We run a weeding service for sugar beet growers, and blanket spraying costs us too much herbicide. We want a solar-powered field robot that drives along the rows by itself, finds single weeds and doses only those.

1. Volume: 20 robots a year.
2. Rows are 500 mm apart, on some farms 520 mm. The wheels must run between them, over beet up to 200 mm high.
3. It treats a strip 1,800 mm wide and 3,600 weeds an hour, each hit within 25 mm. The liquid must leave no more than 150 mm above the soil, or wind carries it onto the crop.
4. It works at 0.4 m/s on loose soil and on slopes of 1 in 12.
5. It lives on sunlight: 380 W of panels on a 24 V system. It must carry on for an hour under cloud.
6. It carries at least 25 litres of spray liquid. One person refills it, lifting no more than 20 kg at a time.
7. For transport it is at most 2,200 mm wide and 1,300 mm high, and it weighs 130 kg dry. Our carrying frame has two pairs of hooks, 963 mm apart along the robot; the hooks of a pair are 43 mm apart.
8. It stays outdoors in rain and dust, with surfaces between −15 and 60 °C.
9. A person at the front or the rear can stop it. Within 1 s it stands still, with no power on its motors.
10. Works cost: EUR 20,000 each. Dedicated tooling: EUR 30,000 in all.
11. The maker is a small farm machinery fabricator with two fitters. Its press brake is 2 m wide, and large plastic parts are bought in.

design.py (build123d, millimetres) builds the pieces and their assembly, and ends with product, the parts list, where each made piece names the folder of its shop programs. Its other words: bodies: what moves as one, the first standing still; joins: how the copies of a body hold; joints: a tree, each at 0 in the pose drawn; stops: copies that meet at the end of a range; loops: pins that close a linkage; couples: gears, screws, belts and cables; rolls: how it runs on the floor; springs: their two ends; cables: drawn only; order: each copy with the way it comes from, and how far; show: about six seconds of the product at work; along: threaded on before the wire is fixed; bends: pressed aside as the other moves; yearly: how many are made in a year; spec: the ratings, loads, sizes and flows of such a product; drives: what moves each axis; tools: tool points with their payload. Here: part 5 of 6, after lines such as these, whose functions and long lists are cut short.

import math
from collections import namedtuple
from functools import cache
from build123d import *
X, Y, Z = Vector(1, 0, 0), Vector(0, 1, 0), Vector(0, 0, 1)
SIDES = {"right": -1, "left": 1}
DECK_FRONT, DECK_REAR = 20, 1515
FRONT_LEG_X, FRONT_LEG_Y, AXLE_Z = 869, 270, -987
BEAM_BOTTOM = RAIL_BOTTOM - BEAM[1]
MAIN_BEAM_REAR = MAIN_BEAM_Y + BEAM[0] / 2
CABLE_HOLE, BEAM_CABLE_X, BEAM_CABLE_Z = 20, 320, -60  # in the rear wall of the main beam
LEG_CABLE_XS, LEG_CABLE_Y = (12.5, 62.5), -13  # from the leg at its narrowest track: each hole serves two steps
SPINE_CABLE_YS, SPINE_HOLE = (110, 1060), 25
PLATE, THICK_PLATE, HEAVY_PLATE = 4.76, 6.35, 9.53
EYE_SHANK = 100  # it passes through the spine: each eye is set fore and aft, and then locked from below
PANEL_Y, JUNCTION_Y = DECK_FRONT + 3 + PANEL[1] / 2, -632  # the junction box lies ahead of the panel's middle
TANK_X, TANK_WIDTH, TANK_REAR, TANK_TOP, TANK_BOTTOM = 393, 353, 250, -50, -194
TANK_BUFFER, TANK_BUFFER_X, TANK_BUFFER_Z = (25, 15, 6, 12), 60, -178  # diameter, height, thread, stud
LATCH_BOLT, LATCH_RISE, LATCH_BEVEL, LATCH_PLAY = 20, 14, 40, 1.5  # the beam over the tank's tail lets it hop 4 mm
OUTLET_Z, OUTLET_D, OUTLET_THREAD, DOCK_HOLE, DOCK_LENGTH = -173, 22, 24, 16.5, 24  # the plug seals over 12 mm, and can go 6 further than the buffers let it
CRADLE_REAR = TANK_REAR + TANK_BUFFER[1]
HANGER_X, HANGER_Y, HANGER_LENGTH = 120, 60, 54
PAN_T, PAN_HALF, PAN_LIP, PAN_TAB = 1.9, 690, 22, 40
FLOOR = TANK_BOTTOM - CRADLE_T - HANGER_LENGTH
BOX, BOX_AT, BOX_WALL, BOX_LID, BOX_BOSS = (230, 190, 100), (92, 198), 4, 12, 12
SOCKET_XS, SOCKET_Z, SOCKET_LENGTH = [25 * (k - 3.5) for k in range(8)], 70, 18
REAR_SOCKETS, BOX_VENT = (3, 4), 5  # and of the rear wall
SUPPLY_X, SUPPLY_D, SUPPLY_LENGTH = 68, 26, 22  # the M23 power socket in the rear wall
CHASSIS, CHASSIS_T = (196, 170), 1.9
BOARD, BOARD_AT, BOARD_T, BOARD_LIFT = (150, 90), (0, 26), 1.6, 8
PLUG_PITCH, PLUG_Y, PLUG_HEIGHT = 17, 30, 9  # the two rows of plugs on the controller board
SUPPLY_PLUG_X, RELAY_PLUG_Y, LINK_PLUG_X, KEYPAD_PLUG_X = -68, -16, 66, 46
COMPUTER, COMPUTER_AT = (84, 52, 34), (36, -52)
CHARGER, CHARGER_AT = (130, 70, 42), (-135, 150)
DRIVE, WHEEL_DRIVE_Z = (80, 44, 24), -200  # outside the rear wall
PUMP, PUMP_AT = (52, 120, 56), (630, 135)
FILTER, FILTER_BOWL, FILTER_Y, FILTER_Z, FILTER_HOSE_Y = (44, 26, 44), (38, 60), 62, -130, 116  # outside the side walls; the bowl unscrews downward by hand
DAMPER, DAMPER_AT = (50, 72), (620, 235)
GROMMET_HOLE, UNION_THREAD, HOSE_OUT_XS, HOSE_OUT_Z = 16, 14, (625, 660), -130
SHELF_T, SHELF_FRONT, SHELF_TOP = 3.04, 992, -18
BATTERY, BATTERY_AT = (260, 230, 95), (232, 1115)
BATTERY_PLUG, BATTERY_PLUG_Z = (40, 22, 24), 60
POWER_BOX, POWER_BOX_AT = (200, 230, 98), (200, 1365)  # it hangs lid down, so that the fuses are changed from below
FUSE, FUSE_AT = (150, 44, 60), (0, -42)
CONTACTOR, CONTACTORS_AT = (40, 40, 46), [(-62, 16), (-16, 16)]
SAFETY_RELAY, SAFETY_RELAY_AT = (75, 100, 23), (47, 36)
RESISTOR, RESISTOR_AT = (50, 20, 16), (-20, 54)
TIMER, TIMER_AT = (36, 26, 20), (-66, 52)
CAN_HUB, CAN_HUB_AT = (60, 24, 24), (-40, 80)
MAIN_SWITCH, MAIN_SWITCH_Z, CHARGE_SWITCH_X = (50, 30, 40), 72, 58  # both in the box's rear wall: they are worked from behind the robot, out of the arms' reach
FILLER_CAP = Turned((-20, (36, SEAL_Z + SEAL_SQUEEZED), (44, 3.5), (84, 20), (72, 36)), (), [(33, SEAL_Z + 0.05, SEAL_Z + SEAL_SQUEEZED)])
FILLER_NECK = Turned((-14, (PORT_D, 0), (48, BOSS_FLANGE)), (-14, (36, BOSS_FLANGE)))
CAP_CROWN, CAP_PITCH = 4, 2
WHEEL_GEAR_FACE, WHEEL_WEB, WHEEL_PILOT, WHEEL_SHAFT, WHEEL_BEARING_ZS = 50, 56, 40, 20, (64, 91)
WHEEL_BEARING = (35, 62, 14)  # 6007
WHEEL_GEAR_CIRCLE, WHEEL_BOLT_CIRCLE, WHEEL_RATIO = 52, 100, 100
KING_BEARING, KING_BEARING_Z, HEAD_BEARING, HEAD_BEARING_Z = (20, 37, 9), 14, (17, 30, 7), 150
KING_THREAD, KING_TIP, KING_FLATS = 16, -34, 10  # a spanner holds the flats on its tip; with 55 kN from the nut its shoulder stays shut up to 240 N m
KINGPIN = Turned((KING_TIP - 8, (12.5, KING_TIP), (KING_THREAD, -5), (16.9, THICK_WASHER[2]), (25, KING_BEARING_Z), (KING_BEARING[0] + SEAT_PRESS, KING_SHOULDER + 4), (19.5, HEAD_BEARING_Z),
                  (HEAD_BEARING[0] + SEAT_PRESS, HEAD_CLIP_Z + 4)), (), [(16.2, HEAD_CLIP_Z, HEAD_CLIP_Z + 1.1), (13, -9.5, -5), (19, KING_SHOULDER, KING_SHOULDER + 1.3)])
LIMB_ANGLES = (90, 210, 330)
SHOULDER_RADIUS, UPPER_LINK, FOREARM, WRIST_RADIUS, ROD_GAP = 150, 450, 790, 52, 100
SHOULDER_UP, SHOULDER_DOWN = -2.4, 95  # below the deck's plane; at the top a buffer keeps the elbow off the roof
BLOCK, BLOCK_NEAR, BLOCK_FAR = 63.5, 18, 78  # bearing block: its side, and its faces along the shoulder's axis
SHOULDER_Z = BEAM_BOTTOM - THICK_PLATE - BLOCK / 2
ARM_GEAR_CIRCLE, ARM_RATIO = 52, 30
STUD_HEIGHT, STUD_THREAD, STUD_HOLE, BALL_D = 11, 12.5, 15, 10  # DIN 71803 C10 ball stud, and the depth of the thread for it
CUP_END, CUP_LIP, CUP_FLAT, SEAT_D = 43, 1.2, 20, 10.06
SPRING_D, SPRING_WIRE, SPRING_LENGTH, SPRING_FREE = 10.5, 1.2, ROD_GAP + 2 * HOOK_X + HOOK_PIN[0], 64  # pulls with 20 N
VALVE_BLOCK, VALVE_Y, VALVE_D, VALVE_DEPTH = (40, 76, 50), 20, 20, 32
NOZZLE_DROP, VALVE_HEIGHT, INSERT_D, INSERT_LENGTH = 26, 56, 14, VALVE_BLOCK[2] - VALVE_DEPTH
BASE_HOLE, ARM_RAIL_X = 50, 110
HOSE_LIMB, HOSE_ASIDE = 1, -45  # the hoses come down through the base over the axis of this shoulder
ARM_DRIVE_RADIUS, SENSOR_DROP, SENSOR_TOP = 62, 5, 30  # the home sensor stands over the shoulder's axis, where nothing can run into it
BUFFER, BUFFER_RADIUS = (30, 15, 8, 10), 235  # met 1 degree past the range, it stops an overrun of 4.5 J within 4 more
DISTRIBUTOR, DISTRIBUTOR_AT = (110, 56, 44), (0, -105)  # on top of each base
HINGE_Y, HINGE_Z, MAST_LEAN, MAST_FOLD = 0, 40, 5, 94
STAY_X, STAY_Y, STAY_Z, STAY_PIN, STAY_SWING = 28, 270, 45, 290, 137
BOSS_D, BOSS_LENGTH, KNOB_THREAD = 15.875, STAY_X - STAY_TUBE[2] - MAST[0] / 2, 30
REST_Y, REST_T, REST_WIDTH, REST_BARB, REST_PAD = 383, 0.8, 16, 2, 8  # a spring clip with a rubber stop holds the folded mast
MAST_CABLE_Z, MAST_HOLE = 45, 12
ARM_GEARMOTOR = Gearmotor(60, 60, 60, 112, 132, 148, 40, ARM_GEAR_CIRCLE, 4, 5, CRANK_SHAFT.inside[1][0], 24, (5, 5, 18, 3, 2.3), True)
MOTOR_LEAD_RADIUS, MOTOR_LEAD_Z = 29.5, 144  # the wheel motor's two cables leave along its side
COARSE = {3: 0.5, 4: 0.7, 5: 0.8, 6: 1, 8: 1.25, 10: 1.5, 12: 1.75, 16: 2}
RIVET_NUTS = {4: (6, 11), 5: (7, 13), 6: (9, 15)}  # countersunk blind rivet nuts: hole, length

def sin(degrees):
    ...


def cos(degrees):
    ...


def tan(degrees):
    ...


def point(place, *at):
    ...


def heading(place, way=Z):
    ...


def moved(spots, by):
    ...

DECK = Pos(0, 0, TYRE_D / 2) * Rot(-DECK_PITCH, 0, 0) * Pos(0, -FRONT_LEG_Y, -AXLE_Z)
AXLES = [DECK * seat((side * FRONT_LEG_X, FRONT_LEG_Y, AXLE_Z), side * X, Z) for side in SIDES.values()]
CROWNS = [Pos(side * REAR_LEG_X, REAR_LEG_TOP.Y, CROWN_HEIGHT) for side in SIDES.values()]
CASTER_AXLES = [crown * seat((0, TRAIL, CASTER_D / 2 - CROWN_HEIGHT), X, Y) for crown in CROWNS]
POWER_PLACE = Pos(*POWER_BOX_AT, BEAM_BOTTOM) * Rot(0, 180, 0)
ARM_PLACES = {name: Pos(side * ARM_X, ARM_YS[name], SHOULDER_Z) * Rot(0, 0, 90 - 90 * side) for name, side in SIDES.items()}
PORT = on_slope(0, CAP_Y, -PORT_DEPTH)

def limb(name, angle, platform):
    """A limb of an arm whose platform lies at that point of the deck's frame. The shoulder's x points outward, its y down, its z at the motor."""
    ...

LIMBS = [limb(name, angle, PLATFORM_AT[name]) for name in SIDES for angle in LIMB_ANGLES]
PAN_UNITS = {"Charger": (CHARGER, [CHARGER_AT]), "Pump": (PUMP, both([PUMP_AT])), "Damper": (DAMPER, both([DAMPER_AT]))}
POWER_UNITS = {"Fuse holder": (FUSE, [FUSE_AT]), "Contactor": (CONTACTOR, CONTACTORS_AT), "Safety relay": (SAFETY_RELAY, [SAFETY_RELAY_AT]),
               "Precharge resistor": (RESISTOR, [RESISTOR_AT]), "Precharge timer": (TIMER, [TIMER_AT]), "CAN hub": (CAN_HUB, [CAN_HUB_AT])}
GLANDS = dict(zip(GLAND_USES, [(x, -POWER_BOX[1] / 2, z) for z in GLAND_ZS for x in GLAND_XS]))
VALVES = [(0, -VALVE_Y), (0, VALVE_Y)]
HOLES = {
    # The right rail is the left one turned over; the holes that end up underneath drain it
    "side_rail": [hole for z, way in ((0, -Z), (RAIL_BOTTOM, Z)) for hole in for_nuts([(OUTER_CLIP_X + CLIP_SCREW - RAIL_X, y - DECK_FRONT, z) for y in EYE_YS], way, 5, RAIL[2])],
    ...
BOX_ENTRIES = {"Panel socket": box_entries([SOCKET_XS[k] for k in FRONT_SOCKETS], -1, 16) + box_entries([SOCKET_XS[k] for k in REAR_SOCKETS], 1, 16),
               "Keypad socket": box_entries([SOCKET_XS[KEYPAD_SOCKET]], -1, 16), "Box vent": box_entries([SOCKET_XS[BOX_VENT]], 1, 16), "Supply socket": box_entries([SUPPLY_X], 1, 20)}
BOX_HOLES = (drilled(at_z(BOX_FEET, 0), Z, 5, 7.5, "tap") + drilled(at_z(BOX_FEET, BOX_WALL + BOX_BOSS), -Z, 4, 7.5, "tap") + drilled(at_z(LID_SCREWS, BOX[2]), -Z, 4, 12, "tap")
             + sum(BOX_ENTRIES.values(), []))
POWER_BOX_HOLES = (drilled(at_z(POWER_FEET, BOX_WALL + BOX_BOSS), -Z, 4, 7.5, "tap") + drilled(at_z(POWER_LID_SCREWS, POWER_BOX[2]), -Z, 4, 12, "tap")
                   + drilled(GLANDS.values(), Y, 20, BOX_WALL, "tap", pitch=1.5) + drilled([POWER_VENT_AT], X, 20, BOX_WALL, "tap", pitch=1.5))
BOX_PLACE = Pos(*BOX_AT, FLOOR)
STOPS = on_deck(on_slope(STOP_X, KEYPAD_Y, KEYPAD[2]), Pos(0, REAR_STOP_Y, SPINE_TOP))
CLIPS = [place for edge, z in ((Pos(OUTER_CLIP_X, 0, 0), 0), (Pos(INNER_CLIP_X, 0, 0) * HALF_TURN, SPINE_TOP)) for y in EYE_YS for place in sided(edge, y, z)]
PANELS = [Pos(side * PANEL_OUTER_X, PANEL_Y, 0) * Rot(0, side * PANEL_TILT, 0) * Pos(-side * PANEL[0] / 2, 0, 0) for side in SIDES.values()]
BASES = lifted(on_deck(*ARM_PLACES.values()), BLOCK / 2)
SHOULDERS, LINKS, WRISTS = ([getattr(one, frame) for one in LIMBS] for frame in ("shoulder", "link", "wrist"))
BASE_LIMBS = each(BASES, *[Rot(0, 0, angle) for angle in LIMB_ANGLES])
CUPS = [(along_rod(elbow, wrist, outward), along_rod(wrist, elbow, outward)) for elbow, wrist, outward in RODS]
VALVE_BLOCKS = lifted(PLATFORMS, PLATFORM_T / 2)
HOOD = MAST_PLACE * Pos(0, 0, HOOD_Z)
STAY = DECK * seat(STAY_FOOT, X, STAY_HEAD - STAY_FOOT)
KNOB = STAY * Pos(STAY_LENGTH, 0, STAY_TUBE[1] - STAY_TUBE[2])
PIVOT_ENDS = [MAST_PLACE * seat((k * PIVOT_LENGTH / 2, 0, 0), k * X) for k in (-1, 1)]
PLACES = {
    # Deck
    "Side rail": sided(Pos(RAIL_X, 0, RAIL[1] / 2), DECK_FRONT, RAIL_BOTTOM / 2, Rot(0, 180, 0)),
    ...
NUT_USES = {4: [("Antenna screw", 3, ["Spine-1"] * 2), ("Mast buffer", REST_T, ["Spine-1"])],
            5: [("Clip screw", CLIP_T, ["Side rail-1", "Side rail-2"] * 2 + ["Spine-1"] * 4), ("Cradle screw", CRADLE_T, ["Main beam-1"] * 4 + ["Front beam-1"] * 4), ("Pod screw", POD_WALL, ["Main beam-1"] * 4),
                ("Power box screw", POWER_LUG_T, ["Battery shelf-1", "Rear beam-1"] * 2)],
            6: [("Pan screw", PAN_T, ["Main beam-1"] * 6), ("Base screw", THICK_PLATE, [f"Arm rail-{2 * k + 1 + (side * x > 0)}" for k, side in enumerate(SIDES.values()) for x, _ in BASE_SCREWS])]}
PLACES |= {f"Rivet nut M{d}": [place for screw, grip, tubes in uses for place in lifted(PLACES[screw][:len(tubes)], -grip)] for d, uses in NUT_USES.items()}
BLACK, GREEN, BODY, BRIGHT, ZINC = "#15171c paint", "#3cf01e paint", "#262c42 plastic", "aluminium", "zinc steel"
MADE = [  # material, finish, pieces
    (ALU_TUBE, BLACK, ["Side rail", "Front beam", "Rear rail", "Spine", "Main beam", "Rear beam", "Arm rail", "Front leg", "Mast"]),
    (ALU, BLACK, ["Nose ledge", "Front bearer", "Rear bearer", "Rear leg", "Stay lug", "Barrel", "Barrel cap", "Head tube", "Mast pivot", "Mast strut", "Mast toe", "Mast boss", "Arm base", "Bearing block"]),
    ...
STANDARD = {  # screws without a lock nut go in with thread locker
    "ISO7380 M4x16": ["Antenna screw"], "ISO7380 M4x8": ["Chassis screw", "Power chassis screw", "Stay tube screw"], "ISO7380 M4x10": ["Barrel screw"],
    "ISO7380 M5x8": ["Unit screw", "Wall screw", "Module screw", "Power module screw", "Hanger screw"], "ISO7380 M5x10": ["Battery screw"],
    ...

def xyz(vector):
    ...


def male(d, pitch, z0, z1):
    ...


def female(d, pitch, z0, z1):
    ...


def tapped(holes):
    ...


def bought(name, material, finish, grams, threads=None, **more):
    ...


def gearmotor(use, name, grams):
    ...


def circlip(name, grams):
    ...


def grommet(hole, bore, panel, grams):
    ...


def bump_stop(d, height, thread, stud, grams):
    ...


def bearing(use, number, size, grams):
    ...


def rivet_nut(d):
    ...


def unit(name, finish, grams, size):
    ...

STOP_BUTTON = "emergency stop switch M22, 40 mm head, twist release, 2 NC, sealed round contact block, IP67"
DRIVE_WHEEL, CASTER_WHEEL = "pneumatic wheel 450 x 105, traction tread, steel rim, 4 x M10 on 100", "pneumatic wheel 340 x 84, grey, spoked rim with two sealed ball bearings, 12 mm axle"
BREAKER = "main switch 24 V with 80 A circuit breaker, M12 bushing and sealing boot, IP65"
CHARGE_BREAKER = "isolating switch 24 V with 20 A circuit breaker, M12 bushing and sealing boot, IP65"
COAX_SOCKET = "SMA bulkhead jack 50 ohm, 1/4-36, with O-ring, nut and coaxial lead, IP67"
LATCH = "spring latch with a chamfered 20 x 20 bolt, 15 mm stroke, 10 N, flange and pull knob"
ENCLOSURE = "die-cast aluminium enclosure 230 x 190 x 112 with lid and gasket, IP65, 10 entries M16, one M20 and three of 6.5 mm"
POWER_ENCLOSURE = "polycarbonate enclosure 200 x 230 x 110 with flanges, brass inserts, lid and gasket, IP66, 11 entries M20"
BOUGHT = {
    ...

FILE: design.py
    "Fuse holder": unit("fuse and terminal block 150 A with covered battery and charger terminals, and live, drive and minus busbars; fuses 2 x 40, 2 x 20, 7.5 and 2 A", "black plastic", 320, FUSE),
    "Safety relay": unit("two-channel safety relay 24 V 3 W with cross-fault detection, feedback loop, and instant and timed contacts", "#e8b820 plastic", 180, SAFETY_RELAY),
    "Precharge resistor": unit("wirewound resistor 3.3 ohm 50 W in an aluminium case", BRIGHT, 35, RESISTOR),
    "Precharge timer": unit("potted on-delay timer 24 V 1 A, 0.5 s, drops out at once", "black plastic", 30, TIMER),
    "CAN hub": unit("CAN repeater 24 V 1 W with seven terminated branches", "grey plastic", 50, CAN_HUB),
    "Main switch": bought(BREAKER, "pbt", "black plastic", 110, male(12, 1, 0, 11)),
    "Switch boot": bought(BREAKER, "brass", "black rubber", 6, female(12, 1, 0, 8)),
    "Charge switch": bought(CHARGE_BREAKER, "pbt", "black plastic", 70, male(12, 1, 0, 11)),
    "Charge switch boot": bought(CHARGE_BREAKER, "brass", "black rubber", 6, female(12, 1, 0, 8)),
    "Control box": bought(ENCLOSURE, "aluminium", "light grey paint", 1400, tapped(BOX_HOLES)),
    "Box lid": bought(ENCLOSURE, "aluminium", "light grey paint", 430),
    "Box vent": bought("pressure equalising plug M16 x 1.5 with membrane, IP67", "pa6", "grey plastic", 4, male(16, 1.5, 0, -8)),
    "Panel socket": bought("keyed panel socket M12, 5-pole, 4 A, with leads, M16 x 1.5 thread, IP67", "brass", "nickel", 18, male(16, 1.5, 0, -8)),
    "Keypad socket": bought("keyed panel socket M12, 12-pole, 1.5 A, with leads, M16 x 1.5 thread, IP67", "brass", "nickel", 20, male(16, 1.5, 0, -8)),
    "Supply socket": bought("panel power connector M23, 4 contacts of 28 A for 1.5 mm2 and 4 of 7 A, for 8 to 14 mm cable, M20 x 1.5 thread, IP67", "brass", "nickel", 55, male(20, 1.5, 0, -8)),
    "Coax socket": bought(COAX_SOCKET, "brass", "nickel", 2.5, male(6.35, 25.4 / 36, 0, BOX_WALL + 10)),
    "Coax nut": bought(COAX_SOCKET, "brass", "nickel", 0.5, female(6.35, 25.4 / 36, 0, 2)),
    "Power box": bought(POWER_ENCLOSURE, "PC V0", "dark grey plastic", 640, tapped(POWER_BOX_HOLES)),
    "Power lid": bought(POWER_ENCLOSURE, "PC V0", "dark grey plastic", 200),
    "Power vent": bought("pressure equalising plug M20 x 1.5 with membrane, IP67", "pa6", "grey plastic", 6, male(20, 1.5, 0, -8)),
    "Gland": bought("cable gland M20 x 1.5 for 6 to 13 mm, IP68", "pa6", "grey plastic", 10, male(20, 1.5, 0, -8)),
    "Grommet": grommet(GROMMET_HOLE, 12, 2, 1.4),
    "Beam grommet": grommet(CABLE_HOLE, 16, 3, 2),
    "Base grommet": grommet(SPINE_HOLE, 19, 6.4, 4),
    "Supply grommet": grommet(BASE_HOLE, 44, 6.4, 7),
    "Cap grommet": grommet(MAST_HOLE, 5, 3, 1.1),
    "Spine grommet": grommet(SPINE_HOLE, 19, 2.5, 2.8),
    "Mast grommet": grommet(MAST_HOLE, 8, 3, 0.9),
    "Clip pad": bought("self-adhesive EPDM foam pad 28 x 6 x 3", "foam", "black rubber", 0.1),
    **{f"Rivet nut M{d}": rivet_nut(d) for d in RIVET_NUTS},
    "Mast rivet nut": rivet_nut(5),
    "Hanger": bought("hexagon standoff M5 x 54, female-female, 8 across flats, aluminium", "aluminium", BRIGHT, 6, female(5, 0.8, 0, HANGER_LENGTH)),
    "Compass": bought("compass and tilt sensor 24 V 0.5 W on an M12 stalk, CAN", "pa6", "grey plastic", 60, male(12, 1.75, 0, -14)),
    "Antenna": bought("combination antenna for GNSS (dual band, active, 5 V), WiFi and mobile data, with three 50 ohm coaxial leads and SMA plugs", "asa", "white plastic", 150),
    "Camera": bought("megapixel colour camera with lens, 5 V 2.5 W", "aluminium", "black paint", 90),
    "Window": bought("glass window 74 x 2, coated", "glass", "#101418 glass", 21),
    "Keypad": bought("membrane keypad with five keys and five 3.3 V LEDs on 12 lines, self-adhesive", "pet", "#c9cdd6 plastic", 25),
    "Lamp": bought("LED marker lamp 24 V 1 W, self-adhesive", "pc", "white plastic", 6),
    "Sonar": bought("ultrasonic sensor M18 x 1, 24 V 1 W", "pbt", "#3a3f52 plastic", 30, male(18, 1, 0, -40)),
    "Sonar nut": bought("panel nut M18 x 1", "pbt", "black plastic", 2, female(18, 1, 0, 4)),
    "Stop button": bought(STOP_BUTTON, "pa6", "#e8b820 plastic", 42, male(22, 1.5, -0.5, -15)),
    "Stop button head": bought(STOP_BUTTON, "pa6", "red plastic", 14),
    "Stop button nut": bought(STOP_BUTTON, "pa6", "grey plastic", 4, female(22, 1.5, 0, 6)),
    "Rail plug": bought("tube end plug for tube 38.1 x 38.1", "polyethylene", "black plastic", 7),
    "Spine plug": bought("tube end plug for tube 177.8 x 63.5", "polyethylene", "black plastic", 38),
    "Beam plug": bought("tube end plug for tube 101.6 x 50.8", "polyethylene", "black plastic", 19),
    "Filler seal": bought("flat sealing ring 36 x 44 x 4, FKM", "rubber FKM", "black rubber", 3.6),
    "Cap vent": bought("two-way tank vent valve M8 x 1, lets air in and out at 5 mbar, with a float that keeps liquid in, FKM", "pp", "white plastic", 1.5, male(8, 1, 0, -16)),
    "Tank plug": bought("docking plug M12 x 1.5 with shut-off valve, FKM O-rings", "pp", "white plastic", 5, male(12, 1.5, 0, 2 - OUTLET_THREAD)),
    "Tank socket": bought("floating docking socket M16 x 1.5 with shut-off valve, side outlet for 6 mm hose", "pp", "white plastic", 6, male(16, 1.5, 0, 10)),
    "Socket nut": bought("hex lock nut M16x1.5, 19 across flats, 2.8 high", "brass", "nickel", 2.5, female(16, 1.5, 0, 2.8)),
    "Tank buffer": bump_stop(*TANK_BUFFER, 16),
    "Tank latch": bought(LATCH, "zinc", "black paint", 95),
    "Latch bolt": bought(LATCH, "stainless steel", "blackened steel", 105),
    "Drive rim": bought(DRIVE_WHEEL, "steel", "#c8cce0 paint", 2100),
    "Drive tyre": bought(DRIVE_WHEEL, "rubber", "#35333a rubber", 2900),
    "Caster tyre": bought(CASTER_WHEEL, "rubber", "#9c9294 rubber", 1100),
    "Caster rim": bought(CASTER_WHEEL, "pa6", "#dcdce2 plastic", 620),
    "Caster sleeve": bought(CASTER_WHEEL, "steel", ZINC, 180),
    **gearmotor("Wheel", "brushless motor 24 V 150 W 3000 rpm with three-stage planetary gearbox 100:1 for 100 N m, 0.4 N m holding brake and encoder, IP65", (950, 560, 620, 190, 190, 40)),
    **gearmotor("Arm", "brushless servo motor 24 V 100 W 3000 rpm with planetary gearbox 30:1, brake and encoder, IP65", (520, 230, 480, 140, 170, 40)),
    **bearing("Wheel", 6007, WHEEL_BEARING, (50, 105)),
    **bearing("Kingpin", 6904, KING_BEARING, (12, 25)),
    **bearing("Head", 6903, HEAD_BEARING, (6, 12)),
    "Axle circlip": circlip("shaft circlip DIN 471 35 x 1.5, groove 33 x 1.6", 4),
    "Kingpin circlip": circlip("shaft circlip DIN 471 17 x 1, groove 16.2 x 1.1", 0.8),
    "Lower kingpin circlip": circlip("shaft circlip DIN 471 20 x 1.2, groove 19 x 1.3", 1.3),
    "Crank circlip": circlip("shaft circlip DIN 471 17 x 1, groove 16.2 x 1.1", 0.8),
    "Barrel circlip": circlip("bore circlip DIN 472 62 x 2, groove 65 x 2.15", 11.2),
    "Head circlip": circlip("bore circlip DIN 472 37 x 1.5, groove 39 x 1.6", 3.8),
    "Block circlip": circlip("bore circlip DIN 472 35 x 1.5, groove 37 x 1.6", 3.5),
    "Wheel seal": bought("rotary shaft seal 42 x 62 x 7, type A, nbr", "rubber", "black rubber", 20),
    "Arm seal": bought("rotary shaft seal 17 x 28 x 7, type A, nbr", "rubber", "black rubber", 5.5),
    "Wheel key": bought("parallel key DIN6885 A 8 x 7 x 28, steel C45", "steel C45", "steel", 11.5),
    "Crank key": bought("parallel key DIN6885 A 5 x 5 x 20, steel C45", "steel C45", "steel", 3.7),
    **{name: bought("hardened washer DIN 6340 M16, 17 x 45 x 6, black zinc-plated", "steel C45", "blackened steel", 64) for name in ("Crown washer", "Kingpin washer")},
    "Hub washer": bought("large washer ISO7093 M12, 37 x 3, stainless", "stainless steel", "stainless steel", 22),
    "Sleeve washer": bought("large washer ISO7093 M8, 24 x 2, stainless", "stainless steel", "stainless steel", 6),
    "Eye bolt": bought("eye bolt DIN580 M10 with 100 mm shank, 230 kg, steel C15E, black zinc-plated", "forged steel C15E", "blackened steel", 138, male(10, 1.5, 0, -EYE_SHANK)),
    **{name: bought("ball stud DIN 71803 C10, M6, stainless", "stainless steel", "stainless steel", 8, male(6, 1, 0, -STUD_THREAD)) for name in ("Elbow stud", "Wrist stud")},
    "Rod": bought(f"carbon fibre tube 10 x 8, cut to {FOREARM - 2 * CUP_END}", "carbon fibre", "#26262c plastic", 31),
    "Home sensor": bought("inductive sensor M8 x 1, 24 V, 4 mm range on all metals", "stainless steel", "stainless steel", 12, male(8, 1, SENSOR_TOP, -SENSOR_DROP)),
    "Buffer": bump_stop(*BUFFER, 24),
    "Valve insert": bought("threaded insert M10 x 1, M14 x 1.5 outside, 18 long, stainless", "stainless steel", "stainless steel", 10, male(INSERT_D, 1.5, 0, INSERT_LENGTH) + female(10, 1, 0, INSERT_LENGTH)),
    "Valve": bought("solenoid valve 24 V 3 W, M10 x 1, 6 mm push-in inlet, FKM seals", "stainless steel", "stainless steel", 45, male(10, 1, 0, -8)),
    "Nozzle": bought("anti-drip spray nozzle M10 x 1, 0.1 l/min at 3 bar", "acetal", "white plastic", 5, male(10, 1, 0, -8)),
    "Mast bush": bought("flanged plain bush 8 x 10 x 5.5, flange 15, plastic", "filled pa6 with solid lubricant", "dark grey plastic", 0.4),
    **{name: bought(f"shoulder screw 8 x {length}, M6, ISO 7379, 12.9", "alloy steel 12.9", "blackened steel", grams, male(6, 1, -2.6, -11)) for name, length, grams in (("Mast pivot screw", 10, 11.1), ("Stay screw", 12, 11.9))},
    "Stay knob": bought("knurled thumb screw DIN 653 M6 x 30, head 24 x 5", "stainless steel", "blackened steel", 24, male(6, 1, 0, -KNOB_THREAD)),
    "Mast clip": bought("spring clip for 25 mm square tube, black coated", "stainless spring steel 301", "black paint", 11, flexible=True),
    "Mast buffer": bump_stop(15, REST_PAD, 4, 10, 4),
}
PIECES = {name: {"folder": name.lower().replace(" ", "_"), "material": material, "finish": finish} for material, finish, names in MADE for name in names}
PIECES |= {name: {"bought": standard, "finish": "stainless steel"} for standard, names in STANDARD.items() for name in names} | BOUGHT
PIECES["Filler cap"]["threads"] = male(36, CAP_PITCH, FILLER_CAP.outside[0], FILLER_CAP.grooves[0][1])
PIECES["Filler neck"]["threads"] = female(36, CAP_PITCH, FILLER_NECK.inside[0], FILLER_NECK.inside[1][1])
PIECES["Mast boss"]["threads"] = tapped(HOLES["mast_boss"])
PIECES["Kingpin"]["threads"] = male(KING_THREAD, COARSE[KING_THREAD], KING_TIP, KINGPIN.grooves[1][1])
PIECES["Arm base"]["threads"] = tapped([hole for hole in HOLES["arm_base"] if hole.kind == "tap"])


def named(*kinds, of=(0, 1)):
    """The copies of these kinds; with of = (k, n) only those of the k-th of n like assemblies."""
    k, n = of
    return [f"{kind}-{i + 1}" for kind in kinds for i in range(k * len(PLACES[kind]) // n, (k + 1) * len(PLACES[kind]) // n)]


def place_of(copy):
    kind, number = copy.rsplit("-", 1)
    return PLACES[kind][int(number) - 1]


def joined(kind, other, how):
    """Each copy of a kind to the copy of the other that it belongs to."""
    first, second = named(kind), named(other)
    return [[copy, second[k * len(second) // len(first)], how] for k, copy in enumerate(first)]


def hinge(name, on, place, kind="hinge", **more):
    return {"name": name, "type": kind, "on": on, "moves": name, "at": xyz(place.position), "axis": xyz(heading(place)), **more}


SIDE_NAMES = list(SIDES)
SHOULDER_NAMES = [f"{side} shoulder {k + 1}" for side in SIDES for k in range(len(LIMB_ANGLES))]
ROD_NAMES = [f"{side} rod {k + 1}" for side in SIDES for k in range(2 * len(LIMB_ANGLES))]
WHEEL_KINDS = ("Wheel gear output", "Wheel axle", "Wheel inner ring", "Axle circlip", "Wheel key", "Wheel hub", "Hub washer", "Hub bolt", "Drive rim", "Drive tyre", "Wheel bolt")
FORK_KINDS = ("Kingpin", "Kingpin inner ring", "Head inner ring", "Kingpin circlip", "Lower kingpin circlip", "Crown washer", "Caster fork", "Kingpin washer", "Kingpin nut", "Caster sleeve", "Caster bolt", "Caster nut")
LINK_KINDS = ("Arm gear output", "Crank shaft", "Arm inner ring", "Crank circlip", "Crank key", "Crank", "Crank screw", "Upper link", "Link screw", "Link nut", "Elbow bar", "Elbow stud")
PLATFORM_KINDS = ("Platform", "Wrist stud", "Valve block", "Valve block screw", "Valve insert", "Valve", "Nozzle")
MAST_KINDS = ("Mast", "Mast pivot", "Mast strut", "Mast toe", "Mast boss", "Toe screw", "Toe nut", "Mast rivet nut", "Mast pivot screw", "Mast grommet", "Camera hood", "Hood screw", "Camera", "Camera screw", "Window")

BODIES, JOINTS, LOOPS, COUPLES, DRIVES = {"frame": named("Spine")}, [], [], [], []


def driven(name, use, k, count, place, ratio, rating, **more):
    """An axis with its gearmotor."""
    rotor, output, stator = named(f"{use} rotor", f"{use} gear output", f"{use} stator", of=(k, count))
    BODIES[f"{name} rotor"] = [rotor]
    JOINTS.extend([hinge(name, "frame", place, **more), hinge(f"{name} rotor", "frame", place)])
    COUPLES.append({"follows": f"{name} rotor", "drive": name, "ratio": ratio, "between": [rotor, output], "unit": True})
    DRIVES.append({"joint": name, "by": [stator, rotor], **rating, "brake": True})


for k, side in enumerate(SIDES):
    BODIES |= {f"{side} wheel": named(*WHEEL_KINDS, of=(k, 2)), f"{side} caster": named(*FORK_KINDS, of=(k, 2)), f"{side} caster wheel": named("Caster tyre", "Caster rim", of=(k, 2))}
    driven(f"{side} wheel", "Wheel", k, 2, AXLES[k], WHEEL_RATIO, {"rated": 40, "peak": 80, "speed": 180})
    JOINTS += [hinge(f"{side} caster", "frame", CROWNS[k]), hinge(f"{side} caster wheel", f"{side} caster", CASTER_AXLES[k])]
for k, name in enumerate(SHOULDER_NAMES):
    BODIES[name] = named(*LINK_KINDS, of=(k, 6))
    driven(name, "Arm", k, 6, SHOULDERS[k], ARM_RATIO, {"rated": 8, "peak": 20, "speed": 480}, range=[round(end - LIMBS[k].angle, 1) for end in (SHOULDER_UP, SHOULDER_DOWN)])
# A cup turns freely about its stud and tilts 45 degrees sideways. The controller moves an arm's three shoulders together, and keeps every rod within 40 degrees
# and clear of the legs; the ball joints carry no range of their own
for k, name in enumerate(ROD_NAMES):
    BODIES[name] = named("Rod", "Ball cup", "Hook pin", of=(k, 12))
    JOINTS.append(hinge(name, SHOULDER_NAMES[k // 2], CUPS[k][0], "ball"))
    platform = f"{SIDE_NAMES[k // 6]} platform"
    if k % 6:
        LOOPS.append({"between": [name, platform], "type": "ball", "at": xyz(CUPS[k][1].position), "axis": xyz(heading(CUPS[k][1]))})
    else:
        BODIES[platform] = named(*PLATFORM_KINDS, of=(k // 6, 2))
        JOINTS.append(hinge(platform, name, CUPS[k][1], "ball"))
BODIES |= {"mast": named(*MAST_KINDS), "stay": named("Stay", "Stay tube", "Stay tube screw"), "stay knob": named("Stay knob")}
KNOB_OUT = 360 * (KNOB_THREAD + 1) / COARSE[6]
JOINTS += [hinge("mast", "frame", PIVOT_ENDS[1], range=[-MAST_FOLD, 0], after={"stay knob": KNOB_OUT, "stay": -STAY_SWING}, holds_by=["Stay tube-1", "Mast boss-1"]),
           hinge("stay knob", "mast", KNOB, "screw", pitch=COARSE[6], range=[0, KNOB_OUT], comes_out=True),
           hinge("stay", "frame", STAY, range=[-STAY_SWING, 0], after={"stay knob": KNOB_OUT}, holds_by=["Stay knob-1", "Stay tube-1"])]
SPRINGS = [{"copy": copy, "from": [ROD_NAMES[k // 2 * 2], xyz(place_of(copy).position)], "to": [ROD_NAMES[k // 2 * 2 + 1], xyz(point(place_of(copy), 0, 0, SPRING_LENGTH))]}
           for k, copy in enumerate(named("Rod spring"))]
BRACKETS = ["Right front bracket-1", "Left front bracket-1", "Right rear bracket-1", "Left rear bracket-1"]

JOINS = [*joined("Side rail", "Front beam", "weld"), *joined("Side rail", "Main beam", "weld"), *joined("Rear rail", "Side rail", "weld"), *joined("Rear rail", "Spine", "weld"),
         *joined("Rear rail", "Rear beam", "weld"), *joined("Arm rail", "Main beam", "weld"), *joined("Arm rail", "Rear beam", "weld"), *joined("Nose ledge", "Front beam", "weld"),
         *[join for kind in ("Front beam", "Main beam", "Rear beam", "Spine cap", "Stay lug", "Battery shelf") for join in joined(kind, "Spine", "weld")],
         *joined("Spine cap", "Front beam", "weld"), *joined("Battery shelf", "Rear beam", "weld"), ["Battery shelf-1", "Arm rail-3", "weld"],
         *[[bearer, under, "weld"] for bearer, under in zip(named("Front bearer", "Rear bearer"), 2 * named("Front beam") + named("Rear rail"))],
         *[[a, b, "weld"] for web, cheek, brace, top in zip(BRACKETS, *(named(f"Front {kind}", f"Rear {kind}") for kind in ("cheek", "brace", "top plate")))
           for a, b in ((cheek, web), (brace, web), (brace, cheek), (top, web), (top, cheek))],
         *joined("Barrel", "Front leg", "weld"), *joined("Head tube", "Rear leg", "weld"),
         *joined("Mast", "Mast pivot", "weld"), *joined("Mast strut", "Mast pivot", "weld"), *joined("Mast strut", "Mast", "weld"), *joined("Mast toe", "Mast", "weld"), *joined("Mast boss", "Mast", "weld"),
         *joined("Filler neck", "Tank", "weld"), *joined("Outlet boss", "Tank", "weld"),  # hot gas welds with HDPE rod
         *joined("Rail plug", "Side rail", "press"), *joined("Spine plug", "Spine", "press"), *joined("Beam plug", "Rear beam", "press"), *joined("Hanger stud", "Cradle", "press"),
         *joined("Latch stud", "Cradle", "press"), *joined("Hook pin", "Ball cup", "press"), *joined("Head inner ring", "Kingpin", "press"),
         *joined("Standoff", "Chassis", "press"), *joined("Wheel seal", "Barrel", "press"), *joined("Arm seal", "Bearing block", "press"), *joined("Block dowel", "Bearing block", "press"),
         *[[nut, tube, "crimp"] for d, uses in NUT_USES.items() for nut, tube in zip(named(f"Rivet nut M{d}"), [tube for *_, tubes in uses for tube in tubes])],
         *joined("Mast rivet nut", "Mast", "crimp"), *joined("Mast bush", "Mast foot", "press"),
         *joined("Kingpin inner ring", "Kingpin", "press"), *joined("Wheel inner ring", "Wheel axle", "press"), *joined("Arm inner ring", "Crank shaft", "press"),
         *joined("Keypad", "Nose", "glue"), *joined("Lamp", "Nose", "glue"), *joined("Window", "Camera hood", "glue"), *joined("Clip pad", "Panel clip", "glue"),
         *joined("Upper link", "Crank", "glue"), *joined("Elbow bar", "Upper link", "glue"), *joined("Ball cup", "Rod", "glue"), *joined("Tank", "Cradle", "rests"),
         *joined("Rear sleeve", "Rear leg", "glue"), *joined("Arm gear output", "Crank shaft", "glue"), *joined("Crank", "Crank shaft", "clamp"),
         *[join for pair in (("Axle circlip", "Wheel axle"), ("Barrel circlip", "Barrel"), ("Kingpin circlip", "Kingpin"), ("Lower kingpin circlip", "Kingpin"), ("Head circlip", "Head tube"), ("Crank circlip", "Crank shaft"), ("Block circlip", "Bearing block"))
           for join in joined(*pair, "snap")]]


# Order of assembly
UP, BACK = heading(DECK), heading(DECK, Y)


def put(names, way, travel=60):
    return [{"put": names, "from": xyz(way), "travel": travel}]


def fit(kind, of=(0, 1), way=Z, travel=40):
    """Puts the copies of a kind in along one of their own axes: in one step those that come the same way."""
    ways = {}
    for copy in named(kind, of=of):
        ways.setdefault(tuple(xyz(heading(place_of(copy), way))), []).append(copy)
    return [step for way, names in ways.items() for step in put(names, way, travel)]


def fit_all(*kinds, of=(0, 1)):
    return [step for kind in kinds for step in fit(kind, of)]


def first(*names):
    return [{"put": list(names)}]


def group(name, steps, way, travel):
    return [{"group": name, "steps": steps}, *put([f"@{name}"], way, travel)]


def by_path(names, *moves):
    return [{"put": names, "path": [xyz(move) for move in moves]}]


def bearings(use, of, way, last_first, travel=90):
    pairs = list(zip(named(f"{use} inner ring", of=of), named(f"{use} outer ring", of=of)))
    return [put(list(pair), way, travel) for pair in pairs[::-1 if last_first else 1]]


def gearmotor_parts(use, of):
    return named(*[f"{use} {part}" for part in ("gearhead", "gear output", "stator", "rotor", "brake", "encoder")], of=of)


def leg_steps(k, end, inward):
    """Slides the welded bracket down over a leg and its sleeves, and bolts it."""
    of = (k % 2, 2)
    up, back = (heading(PLACES[f"{end} leg"][k % 2], way) for way in (Z, Y))
    bracket = first(BRACKETS[k]) + put(named(f"{end} cheek", of=of), back, 30) + put(named(f"{end} brace", of=of), -UP, 30) + put(named(f"{end} top plate", of=of), UP, 30)
    washers = put(named("Sleeve washer", of=of), inward, 200) if end == "Front" else []
    return [*fit(f"{end} sleeve", of, travel=60), *group(f"bracket {k + 1}", bracket, up, 380), *washers, *by_path(named("Leg nut", of=(k, 4)), -back * 3, inward * 200),
            *fit("Leg washer", (k, 4)), *put(named(f"{end} leg bolt", of=of), back, 80)]


def front_leg_steps(k):
    of, out = (k, 2), heading(AXLES[k])
    outer, inner = bearings("Wheel", of, -out, True)
    axle = first(*named("Wheel axle", of=of)) + outer + put(named("Barrel spacer", of=of), -out, 50) + inner + put(named("Axle circlip", of=of), -out, 30)
    inner_clip, outer_clip = (put([clip], out, 100) for clip in named("Barrel circlip", of=of))
    return [*first(*named("Front leg", of=of)), *put(named("Barrel", of=of), -UP, 30), *put(gearmotor_parts("Wheel", of), -out, 240), *fit("Wheel gearhead screw", of, travel=100),
            *inner_clip, *group(f"axle {k + 1}", axle, out, 80), *outer_clip, *put(named("Wheel seal", of=of), out, 80), *fit("Barrel cap", of, -Z), *fit("Barrel screw", of),
            *leg_steps(k, "Front", -out), *fit("Wheel key", of), *fit("Wheel hub", of, travel=60), *fit_all("Hub washer", "Hub bolt", of=of),
            *put(named("Drive rim", "Drive tyre", of=of), out, 120), *fit("Wheel bolt", of)]


def rear_leg_steps(k):
    of, out = (k, 2), X * SIDES[SIDE_NAMES[k]]
    (lower,), (upper,) = bearings("Kingpin", of, Z, False, 160), bearings("Head", of, Z, False)
    kingpin = first(*named("Kingpin", of=of)) + lower + put(named("Lower kingpin circlip", of=of), Z, 150) + upper + put(named("Kingpin circlip", of=of), Z, 20)
    return [*first(*named("Rear leg", of=of)), *put(named("Head tube", of=of), -Z, 40), *group(f"kingpin {k + 1}", kingpin, -Z, 170), *put(named("Head circlip", of=of), -Z, 60),
            *leg_steps(k + 2, "Rear", -out), *put(named("Crown washer", of=of), -Z, 60), *put(named("Caster fork", of=of), -Z, 60), *fit_all("Kingpin washer", "Kingpin nut", of=of),
            *put(named("Caster tyre", "Caster rim", "Caster sleeve", of=of), (Y - Z).normalized(), 300), *fit("Caster bolt", of, travel=150), *fit("Caster nut", of)]


def shoulder_steps(k):
    of, way = (k, 6), heading(SHOULDERS[k])
    shaft = first(*named("Crank shaft", of=of)) + sum(bearings("Arm", of, -way, True), []) + put(named("Crank circlip", of=of), -way, 50)
    link = [*first(*named("Crank", of=of)), *fit("Upper link", of, X, 60), *fit_all("Link screw", "Link nut", of=of), *fit("Elbow bar", of, travel=60), *fit("Elbow stud", of)]
    return [*first(*named("Bearing block", of=of)), *fit("Block dowel", of), *group(f"shaft {k + 1}", shaft, way, 100), *put(named("Block circlip", of=of), way, 40), *fit("Arm seal", of, -Z),
            *put(gearmotor_parts("Arm", of), way, 40), *fit("Arm gearhead screw", of, travel=80), *fit("Crank key", of), *group(f"link {k + 1}", link, -way, 40), *fit("Crank screw", of)]


def arm_steps(k):
    of = (k, 2)
    return [*first(*named("Arm base", of=of)), *fit_all("Base grommet", "Supply grommet", "Home sensor", "Sensor nut", "Buffer", "Arm drive", "Arm drive screw", "Arm distributor", "Distributor screw", of=of),
            *[step for j in range(3 * k, 3 * k + 3) for step in group(f"shoulder {j + 1}", shoulder_steps(j), -UP, 90)], *fit("Block screw", of)]


def cradle_steps(k):
    of = (k, 2)
    return [*first(*named("Cradle", of=of)), *[step for kind in ("Hanger stud", "Latch stud", "Hanger", "Tank socket") for step in fit(kind, of, -Z)],
            *fit_all("Socket nut", "Tank buffer", "Buffer nut", of=of), *put(named("Tank latch", "Latch bolt", of=of), -UP, 40), *fit("Latch nut", of)]


def tank_steps(k):
    """A tank is closed before it goes in: it presses the latch's bolt down, and slides into its dock."""
    of = (k, 2)
    cap = first(*named("Filler cap", of=of)) + fit("Filler seal", of, -Z) + fit("Cap vent", of)
    tank = [*first(*named("Tank", of=of)), *fit_all("Filler neck", "Outlet boss", "Tank plug", of=of), *group(f"cap {k + 1}", cap, heading(DECK * PORT), 40)]
    built, slid = group(f"tank {k + 1}", tank, -BACK, 480)
    return [built, slid | {"aside": {f"Latch bolt-{k + 1}": xyz(-UP * (LATCH_RISE + 0.5))}}]


def forearm_steps(k):
    """The platform is held in its place, each rod is pushed onto its two balls, and the springs are hooked on."""
    of = (k, 2)
    platform = [*first(*named("Platform", of=of)), *fit_all("Wrist stud", "Valve block", "Valve block screw", of=of), *fit("Valve insert", of, -Z), *fit("Valve", of, travel=60), *fit("Nozzle", of)]
    steps = group(f"platform {k + 1}", platform, -UP, 100)
    for j in range(6 * k, 6 * k + 6):
        rod = first(*named("Rod", of=(j, 12))) + fit("Ball cup", (j, 12), -Z, 30) + fit("Hook pin", (j, 12), travel=20)
        steps += group(f"rod {j + 1}", rod, heading(CUPS[j][0], X), 30)
    return steps + [step for copy in named("Rod spring", of=of) for step in put([copy], -heading(CUPS[(int(copy.split("-")[1]) - 1) // 2 * 2][0], Y), 30)]


FRAME_STEPS = [*first("Spine-1"), *put(named("Front beam"), -BACK), *put(named("Spine cap"), -BACK), *put(named("Rear rail"), BACK), *put(named("Side rail"), UP), *put(named("Main beam", "Rear beam"), -UP), *put(named("Arm rail"), -UP),
               *put(named("Battery shelf"), -UP, 90), *put(["Nose ledge-1"], -BACK), *put(["Nose ledge-2"], -BACK), *put(named("Front bearer", "Rear bearer", "Stay lug"), UP)]
CHASSIS_STEPS = [*first("Chassis-1"), *fit("Standoff", way=-Z), *fit_all("Vision computer", "Module screw", "Controller board", "Board screw")]
BOX_STEPS = [*first("Control box-1"), *group("chassis", CHASSIS_STEPS, UP, 120), *fit("Chassis screw", travel=100),
             *by_path(named("Coax socket"), BACK * 16, UP * 60), *fit_all("Coax nut", *BOX_ENTRIES, "Box lid", "Lid screw")]
PAN_STEPS = [*first("Belly pan-1"), *fit_all("Grommet", "Hose union", "Union nut", "Wheel drive", "Filter", "Wall screw", "Compass", "Compass nut"), *put(named(*PAN_UNITS), UP, 220), *fit("Pressure sensor"),
             {"group": "control box", "steps": BOX_STEPS}, *by_path(["@control box"], -BACK * 24, UP * 220), *fit("Unit screw")]
POWER_STEPS = [*first("Power box-1"), *group("power chassis", first("Power chassis-1") + fit_all(*POWER_UNITS, "Power module screw"), -UP, 120), *fit("Power chassis screw", travel=100),
               *by_path(named("Main switch", "Charge switch"), -BACK * 14, -UP * 60), *fit_all("Switch boot", "Charge switch boot", "Gland", "Power vent")]
STAY_STEPS = [*first("Stay-1"), *fit("Stay tube", way=X, travel=80), *fit("Stay tube screw")]
NOSE_STEPS = [*first("Nose-1"), *fit_all("Keypad", "Lamp"), *fit("Sonar", travel=50), *fit("Sonar nut", travel=50), *put(named("Stop button", "Stop button head", of=(0, 2)), heading(STOPS[0]), 70), *fit("Stop button nut", (0, 2), travel=50)]
HOOD_STEPS = [*first("Camera hood-1"), *fit("Camera", way=-Z, travel=90), *fit("Camera screw", travel=70), *fit("Window", way=-Z)]
MAST_STEPS = [*first("Mast pivot-1"), *fit("Mast"), *fit("Mast strut", way=X), *fit("Mast toe", way=-Y), *fit_all("Mast boss", "Toe screw", "Toe nut", "Mast rivet nut"), *fit("Mast grommet", travel=15), *group("hood", HOOD_STEPS, heading(HOOD), 70), *fit("Hood screw")]
ORDER = [
    *FRAME_STEPS, *[step for copy in named("Nut plate") for step in put([copy], heading(place_of(copy), X), 450)],
    *fit("Eye bolt", travel=110), *fit("Eye sleeve", way=-Z, travel=110), *fit("Eye bar", way=-Z, travel=50), *fit_all("Eye washer", "Eye nut"),
    *fit_all(*[f"Rivet nut M{d}" for d in RIVET_NUTS], "Beam grommet", "Spine grommet", "Cap grommet", "Mast clip"), *fit("Mast buffer", travel=60),
    *put(named("Stop button", "Stop button head", of=(1, 2)), UP, 70), *by_path(["Stop button nut-2"], -UP * 46, BACK * 80), *fit_all("Rail plug", "Spine plug", "Beam plug", "Antenna", "Antenna screw"),
    *[step for k in (0, 1) for step in group(f"front leg {k + 1}", front_leg_steps(k), -UP, 80) + group(f"rear leg {k + 1}", rear_leg_steps(k), -UP, 80)], *fit("Leg screw", travel=400),
    *[step for k in (0, 1) for step in group(f"arm {k + 1}", arm_steps(k), -UP, 120)], *fit("Base screw"),
    *[step for k in (0, 1) for step in group(f"cradle {k + 1}", cradle_steps(k), -UP, 200)], *fit("Cradle screw"),
    *group("belly", PAN_STEPS, -UP, 260), *fit_all("Pan screw", "Hanger screw"), *put(named("Right pod", "Left pod"), -UP, 70), *fit("Pod screw"),
    *group("nose", NOSE_STEPS, -BACK, 220), *fit_all("Nose bush", "Nose screw", "Chin screw"),
    *tank_steps(0), *tank_steps(1), *forearm_steps(0), *forearm_steps(1),
    *group("power box", POWER_STEPS, -UP, 130), *fit("Power box screw", travel=120), *put(named("Battery"), UP, 130), *fit_all("Battery screw", "Power lid", "Power lid screw"),
    *fit_all("Mast foot", "Foot screw", "Mast bush"), *group("mast", MAST_STEPS, UP, 80), *fit("Mast pivot screw"),
    *put(["Stay washer-1"], -X, 30), *group("stay", STAY_STEPS, UP, 60), *put(["Stay washer-2"], -X, 30), *fit_all("Stay screw", "Stay knob"), *put(named("Solar panel"), UP),
    *[step for k in range(len(CLIPS)) for step in group(f"clip {k + 1}", first(f"Panel clip-{k + 1}") + fit("Clip pad", (k, len(CLIPS)), -Z), UP, 40)], *fit("Clip screw"),
]

def reach(roll, right, left):
    move = {"roll": roll}
    for k, name in enumerate(SHOULDER_NAMES):
        side = SIDE_NAMES[k // 3]
        target = ARM_PLACES[side].position + Vector({"right": right, "left": left}[side])
        move[name] = round(limb(side, LIMB_ANGLES[k % 3], target).angle - LIMBS[k].angle, 2)
    return move


SHOW = [(240, (-200, -220, -800), (60, -200, -800), 0.6), (360, (-200, -100, -930), (60, -80, -930), 0.3), (560, (-200, 100, -930), (60, 120, -930), 0.5),
        (800, (220, -200, -800), (-260, -160, -800), 0.6), (920, (220, -80, -930), (-260, -40, -930), 0.3), (1120, (220, 120, -930), (-260, 160, -930), 0.5),
        (1400, (-40, -220, -760), (240, -200, -780), 0.7), (1520, (-40, -100, -960), (240, -80, -930), 0.3), (1760, (-40, 140, -960), (240, 160, -930), 0.6), (2200, (0, 0, -720), (0, 0, -720), 1.1)]


# Cables and hoses. Each is given by the corners of its way, which are rounded to its least bending radius.
# Each ends in a keyed plug or on a terminal of the power box; cable ties hold them along rails, links and rods, and these and the plugs aren't drawn
# The camera's lead has one more plug in the top of the mast, so that the hood comes off for transport
def fixed(*corners):
    """Corners in the deck's frame."""
    return [("frame", point(DECK, corner)) for corner in corners]


def riding(body, place, *corners):
    return [(body, point(place, corner)) for corner in corners]


def cable(d, corners, finish="black rubber"):
    ways = [(b - a).normalized() for (_, a), (_, b) in zip(corners, corners[1:])]
    runs = [(b - a).length for (_, a), (_, b) in zip(corners, corners[1:])]
    wanted = [0, *[3.6 * d * tan(before.get_angle(after) / 2) for before, after in zip(ways, ways[1:])], 0]
    room = [min(1, (run - 1) / max(a + b, 1)) for run, a, b in zip(runs, wanted, wanted[1:])]
    through = [(*corners[0], ways[0])]
    for k, (body, corner) in enumerate(corners[1:-1], 1):
        cut = wanted[k] * min(room[k - 1], room[k])
        through += [(body, corner - ways[k - 1] * cut, ways[k - 1]), (body, corner + ways[k] * cut, ways[k])] if cut > 1 else [(body, corner, ways[k])]
    return {"d": d, "finish": finish, "through": [[body, xyz(at), xyz(way)] for body, at, way in [*through, (*corners[-1], ways[-1])]]}


TURQUOISE = "#35c8d2 plastic"
ENTRY_Z, LOFT_Z, UNDER_SPINE = FLOOR + SOCKET_Z, -24, -50  # the sockets' height, the room over the arm rails, where cables cross the middle
SONAR_LINK_Y = DECK_FRONT - 3  # the lead to each outer sonar is tied along the front beam, behind the tank's turret
ELBOW_LOOPS = {"right": (45, -22, -18), "left": (65, -35, -40)}  # each loop's far corner, from its elbow: both arms have about 250 between their ties
BOARD_TOP = BOX_WALL + BOX_BOSS + BOARD_LIFT + BOARD_T
MODULE_FLOOR = BOX_WALL + BOX_BOSS + CHASSIS_T
MOTOR_LEADS = ((7, 3), (5, -3.5))  # phases with brake, and encoder: diameter, and how far each lies aside


def through_wall(x, row, z=SOCKET_Z):
    """The x of a socket in the control box's rear (1) or front (-1) wall, and the corners from inside the box to its mouth."""
    x += BOX_AT[0]
    return x, fixed((x, BOX_AT[1] + row * (BOX[1] / 2 - 12), FLOOR + z), (x, BOX_AT[1] + row * (BOX[1] / 2 + SOCKET_LENGTH), FLOOR + z))


def plug(k, row):
    return PLUG_PITCH * (k - 3.5) + BOARD_AT[0], BOARD_AT[1] + row * PLUG_Y


def from_board(k, row, at=None):
    (x, out), (u, v) = through_wall(SOCKET_XS[k], row), at or plug(k, row)
    return x, riding("frame", DECK * BOX_PLACE, (u, v, BOARD_TOP + PLUG_HEIGHT), (u, v - 4 * (row > 0), SOCKET_Z + 4 * (row < 0))) + out


def from_computer(k, port, z=SOCKET_Z):
    (x, out), (u, v) = through_wall(SOCKET_XS[k], -1, z), moved([port], COMPUTER_AT)[0]
    return x, riding("frame", DECK * BOX_PLACE, (u, v, MODULE_FLOOR + COMPUTER[2]), (u, v, z)) + out


def from_fuses(use, to_y):
    """From the terminal block out through a gland, and on forward under the battery's shelf."""
    x, _, z = GLANDS[use]
    start = point(POWER_PLACE, x, FUSE_AT[1] - FUSE[1] / 2, z)
    return fixed(start, (start.X, to_y, start.Z))


def power_box_wires():
    """Battery terminal to the main switch and back to the live busbar; charger terminal to the charge switch and back to the battery terminal;
    through both contactors to the drive busbar; precharge, coils, stop loop and bus. The second coil is fed through the timer."""
    block, switch, low = FUSE_AT[1] + FUSE[1] / 2, POWER_BOX[1] / 2 - BOX_WALL - MAIN_SWITCH[2], MODULE_FLOOR + 10
    (first, y), (second, _) = CONTACTORS_AT
    half, high, top = CONTACTOR[0] / 2, MODULE_FLOOR + CONTACTOR[2] - 10, MODULE_FLOOR + CONTACTOR[2]
    relay, hub, timer = (Vector(*at, MODULE_FLOOR + size[2]) for at, size in ((SAFETY_RELAY_AT, SAFETY_RELAY), (CAN_HUB_AT, CAN_HUB), (TIMER_AT, TIMER)))

    def arch(start, end):
        return [start, (start[0], start[1], top + 24), (end[0], end[1], top + 24), end]

    heavy = [(8, [(x, block, MAIN_SWITCH_Z), (x, switch, MAIN_SWITCH_Z)]) for x in (0, 16)] + [(8, [(x, block, high), (x, y - half, high)]) for x in (first, second)]
    heavy += [(8, [(first + half, y, high), (second - half, y, high)])] + [(4, [(CHARGE_SWITCH_X + u, block, MAIN_SWITCH_Z), (CHARGE_SWITCH_X + u, switch, MAIN_SWITCH_Z)]) for u in (-2, 10)]
    light = [(3, [(second + u, y + half, low), (second + u, RESISTOR_AT[1] - RESISTOR[1] / 2, low)]) for u in (-12, 12)]
    light += [(4, arch(start, end)) for start, end in (((relay.X, y - 6, relay.Z), (first, y - 6, top)), ((relay.X, timer.Y + 6, relay.Z), (timer.X - 8, timer.Y + 6, timer.Z)),
                                                        ((timer.X + 8, timer.Y - 6, timer.Z), (second, y + 6, top)))]
    light += [(6, [(relay.X, block, low), (relay.X, relay.Y - SAFETY_RELAY[1] / 2, low)]), (6, [tuple(hub), (hub.X, hub.Y, MAIN_SWITCH_Z), (hub.X, block, MAIN_SWITCH_Z)])]
    return [cable(d, riding("frame", DECK * POWER_PLACE, *way), finish) for ways, finish in ((heavy, "red rubber"), (light, "black rubber")) for d, way in ways]


def supply_cables():
    (bx, by), (cx, cy) = BATTERY_AT, CHARGER_AT
    plug_y, plug_z = by - BATTERY[1] / 2 - BATTERY_PLUG[1], BEAM_BOTTOM + SHELF_T + BATTERY_PLUG_Z
    low, top = FLOOR + CHARGER[2] / 2, FLOOR + CHARGER[2]
    right, left = (point(panel, 0, JUNCTION_Y, 4) for panel in PANELS)
    x, out = through_wall(SUPPLY_X, 1)
    cables = [cable(d, from_fuses(use, plug_y - ahead) + fixed((bx + u, plug_y - ahead, plug_z), (bx + u, plug_y, plug_z)), finish)
              for use, d, u, ahead, finish in (("plus", 8, 10, 33, "red rubber"), ("minus", 8, -10, 33, "black rubber"), ("battery bus", 6, 0, 50, "black rubber"))]
    cables += [cable(10, from_fuses("charger", 900) + fixed((110, 780, LOFT_Z), (110, cy, LOFT_Z), (100, cy, -90), (-36, cy, -90), (-36, cy, low), (cx + CHARGER[0] / 2, cy, low))),
               cable(6, fixed(right, (right.X, right.Y, LOFT_Z), (cx - 58, right.Y, LOFT_Z), (cx - 58, cy - 20, top))),
               cable(6, fixed(left, (left.X, left.Y, LOFT_Z), (160, cy - 20, LOFT_Z), (120, cy - 20, UNDER_SPINE), (cx + 58, cy - 20, UNDER_SPINE), (cx + 58, cy - 20, top))),
               cable(11, from_fuses("controller", 900) + fixed((x - 4, 780, UNDER_SPINE), (x - 4, MAIN_BEAM_REAR + 72, UNDER_SPINE), (x, MAIN_BEAM_REAR + 66, ENTRY_Z)) + out[::-1]),
               cable(4, riding("frame", DECK * BOX_PLACE, (70, -38, MODULE_FLOOR + COMPUTER[2]), (70, -38, 84), (LINK_PLUG_X, BOARD_AT[1], 84), (LINK_PLUG_X, BOARD_AT[1], BOARD_TOP + PLUG_HEIGHT)))]
    for d, at in ((5, (SUPPLY_PLUG_X, BOARD_AT[1])), (5, (SUPPLY_PLUG_X, BOARD_AT[1] + RELAY_PLUG_Y)), (3, plug(1, 1))):  # the socket's leads: both poles, the safety relay's contacts, the bus
        cables.append(cable(d, out[:1] + riding("frame", DECK * BOX_PLACE, (SUPPLY_X, 55, SOCKET_Z + 4), (*at, 86), (*at, BOARD_TOP + PLUG_HEIGHT))))
    return cables


def wheel_cables(k, side):
    """Power box to drive, and drive to motor through the beam and down the leg."""
    dx, dy, lane = side * BEAM_CABLE_X, MAIN_BEAM_REAR + PAN_T + 9, 190 + 20 * side
    cables = [cable(10, from_fuses(f"{SIDE_NAMES[k]} wheel", 880) + fixed((lane, 760, UNDER_SPINE), (lane, 410, UNDER_SPINE), (side * 220, 365, UNDER_SPINE), (side * 220, dy, WHEEL_DRIVE_Z), (dx - side * DRIVE[0] / 2, dy, WHEEL_DRIVE_Z)))]
    leg_x, hole_x, lead_z = side * (FRONT_LEG_X - 4), side * (FRONT_LEG_X + LEG_CABLE_XS[0]), AXLE_Z + MOTOR_LEAD_RADIUS
    for d, aside in MOTOR_LEADS:
        x, hole_y, y = dx + side * aside, FRONT_LEG_Y + LEG_CABLE_Y + aside, FRONT_LEG_Y + aside
        cables.append(cable(d, fixed((x, dy, WHEEL_DRIVE_Z + DRIVE[1] / 2), (x, dy + 30, BEAM_CABLE_Z), (x, hole_y, BEAM_CABLE_Z), (hole_x, hole_y, BEAM_CABLE_Z + 6), (hole_x, hole_y, AXLE_Z + 180),
                                     (leg_x, y, AXLE_Z + 100), (leg_x, y, lead_z), (side * (FRONT_LEG_X + WHEEL_GEAR_FACE - MOTOR_LEAD_Z), y, lead_z))))
    return cables


def arm_cables(k, side):
    """An arm's supply and bus to its distributor, from there to each of its three drives, and from each drive to its motor and home sensor."""
    middle, inner = ARM_PLACES[SIDE_NAMES[k]].position, ARM_DRIVE_RADIUS - DRIVE[1] / 2
    bases, g = BASE_LIMBS[3 * k:3 * k + 3], ARM_GEARMOTOR
    face, inlet, outlet, loft = DISTRIBUTOR_AT[1] + DISTRIBUTOR[1] / 2, THICK_PLATE + 20, THICK_PLATE + DISTRIBUTOR[2] - 9, LOFT_Z - SHOULDER_Z - BLOCK / 2
    way = from_fuses("left arm", 900) + fixed((250, middle.Y, LOFT_Z)) if side > 0 else from_fuses("right arm", 990) + fixed((136, 880, UNDER_SPINE), (-130, 880, UNDER_SPINE), (-230, middle.Y, LOFT_Z))
    cables = [cable(13, way + riding("frame", BASES[k], (-40, 0, loft), (-40, face + 26, inlet), (-40, face, inlet)))]
    for base in bases:
        x, y, _ = point(BASES[k].inverse() * base, 6, -8, 0)
        cables.append(cable(10, riding("frame", BASES[k], (2 * x, face, outlet), (x, y, outlet))
                            + riding("frame", base, (6, -8, -70), (ARM_DRIVE_RADIUS + 12, -30, -70), (ARM_DRIVE_RADIUS + 12, -30, -DRIVE[2]))))
        for (d, aside), end, radius in zip(MOTOR_LEADS, (g.motor - 12, g.end - 8), (g.d / 2, 22)):
            u = ARM_DRIVE_RADIUS + 8 + 2 * aside
            cables.append(cable(d, riding("frame", base, (u, DRIVE[0] / 2, -10), (u, 90, -14), (u, BLOCK_FAR + end, -BLOCK / 2), (SHOULDER_RADIUS - radius, BLOCK_FAR + end, -BLOCK / 2))))
        cables.append(cable(3, riding("frame", base, (SHOULDER_RADIUS, 0, SENSOR_TOP), (SHOULDER_RADIUS, 0, 66), (14, 9, 66), (14, 9, -9), (inner, 14, -9))))
    return cables


def down_the_arm(k, lane, end):
    """Down through the base over a shoulder's axis, in a slack loop to the first tie on its link, along link and rods with a loop round the elbow, and in a loop onto the platform."""
    j = 3 * k + HOSE_LIMB
    rod = CUPS[2 * j][0]
    beside = heading(rod, Y).dot(heading(LINKS[j], -Y) + heading(LINKS[j], X)) > 0
    lift = 10 if beside else -10
    u, t = 4.5 * sin(15 * lane), HOSE_ASIDE - 4.5 * cos(15 * lane)
    return (riding("frame", SHOULDERS[j], (u, SHOULDER_Z - LOFT_Z, t), (u, -20, t))
            + riding(SHOULDER_NAMES[j], LINKS[j], (u + 10, 55 - u, t), (85 - u, 45 - u, t), (100 - u, -18, t + 6), (150, -18, lane - 8), (UPPER_LINK - 50, -16, lane - 8), Vector(UPPER_LINK, 0, lane) + ELBOW_LOOPS[SIDE_NAMES[k]])
            + riding(ROD_NAMES[2 * j], rod, (-8 - lane / 2, lift, 130), (-8 - lane / 2, lift, FOREARM - 120))
            + riding(f"{SIDE_NAMES[k]} platform", VALVE_BLOCKS[k], *end))


def over_to(k, x):
    """Along the loft from behind the pan to the shoulder that carries an arm's hoses."""
    shoulder = point(DECK.inverse() * SHOULDERS[3 * k + HOSE_LIMB], 0, 0, HOSE_ASIDE)
    return fixed((x, shoulder.Y - 120, LOFT_Z))


def spray_lines(k, side):
    """A tank's circuit: filter, pump and damper, and from there one hose to each platform; and the valves' cable of this side's arm."""
    (px, py), (dx, dy) = ((side * x, y) for x, y in (PUMP_AT, DAMPER_AT))
    fx, head_y, valve_top, socket_y = side * (PAN_HALF + FILTER[2] / 2), py + 20 - PUMP[1] / 2, INSERT_LENGTH + VALVE_HEIGHT, CRADLE_REAR + DOCK_LENGTH - 5
    hoses = [fixed((side * (TANK_X + 8), socket_y, OUTLET_Z), (side * 585, socket_y, OUTLET_Z), (side * 585, 130, OUTLET_Z), (side * 600, FILTER_Y, -76), (fx, FILTER_Y, -76), (fx, FILTER_Y, FILTER_Z + FILTER[1] / 2)),
             fixed((fx, FILTER_Y + FILTER[0] / 2, FILTER_Z), (fx, FILTER_HOSE_Y, FILTER_Z), (px + side * 12, FILTER_HOSE_Y, FILTER_Z), (px + side * 12, head_y, FLOOR + PUMP[2])),
             fixed((px - side * 12, head_y, FLOOR + PUMP[2]), (px - side * 12, head_y, -150), (dx, dy - 12, -150), (dx, dy - 12, FLOOR + DAMPER[1]))]
    for j, out_x in zip((1 - k, k), HOSE_OUT_XS):
        x, y, rear = side * out_x, VALVES[k][1], MAIN_BEAM_REAR + 40
        outlet = dx + (x - side * sum(HOSE_OUT_XS) / 2) / 3
        start = fixed((outlet, dy - 3, FLOOR + DAMPER[1]), (outlet, dy - 3, HOSE_OUT_Z), (x, 262, HOSE_OUT_Z), (x, rear, HOSE_OUT_Z))
        far = SIDES[SIDE_NAMES[j]]
        run = fixed((x, rear, LOFT_Z), (x, rear + 70, LOFT_Z)) if j == k else fixed((x, rear, LOFT_Z), (x, rear + 45 + 10 * k, LOFT_Z), (side * 200, rear + 45 + 10 * k, LOFT_Z), (side * 130, rear + 45 + 10 * k, -60), (far * 130, rear + 45 + 10 * k, -60), (far * 200, rear + 45 + 10 * k, LOFT_Z))
        hoses.append(start + run + over_to(j, far * (320 - 10 * k)) + down_the_arm(j, 8 * k, [(-45, y * 2 - 20, 120), (-25, y * 1.5, 175), (0, y, 150), (0, y, valve_top)]))
    x, inside = from_board(REAR_SOCKETS[k], 1)
    lead = (inside + fixed((x, MAIN_BEAM_REAR + 50, ENTRY_Z), (side * 40, 410, -42), (side * 40, 470, -42), (side * 130, 470, -42), (side * 200, 480, LOFT_Z)) + over_to(k, side * 300)
            + down_the_arm(k, 16, [(-40, 0, 125), (0, 0, 135), (0, 0, valve_top - 10), (0, VALVE_Y - VALVE_D / 2, valve_top - 17)]))
    jumper = riding(f"{SIDE_NAMES[k]} platform", VALVE_BLOCKS[k], (0, VALVE_Y - VALVE_D / 2, valve_top - 21), (0, VALVE_D / 2 - VALVE_Y, valve_top - 21))
    return [cable(6, hose, TURQUOISE) for hose in hoses] + [cable(5, lead), cable(3, jumper)]


def behind(place, depth, reach=25):
    """From the back of something that sits in the nose."""
    return riding("frame", DECK * place, (0, 0, -depth), (0, 0, -depth - reach))
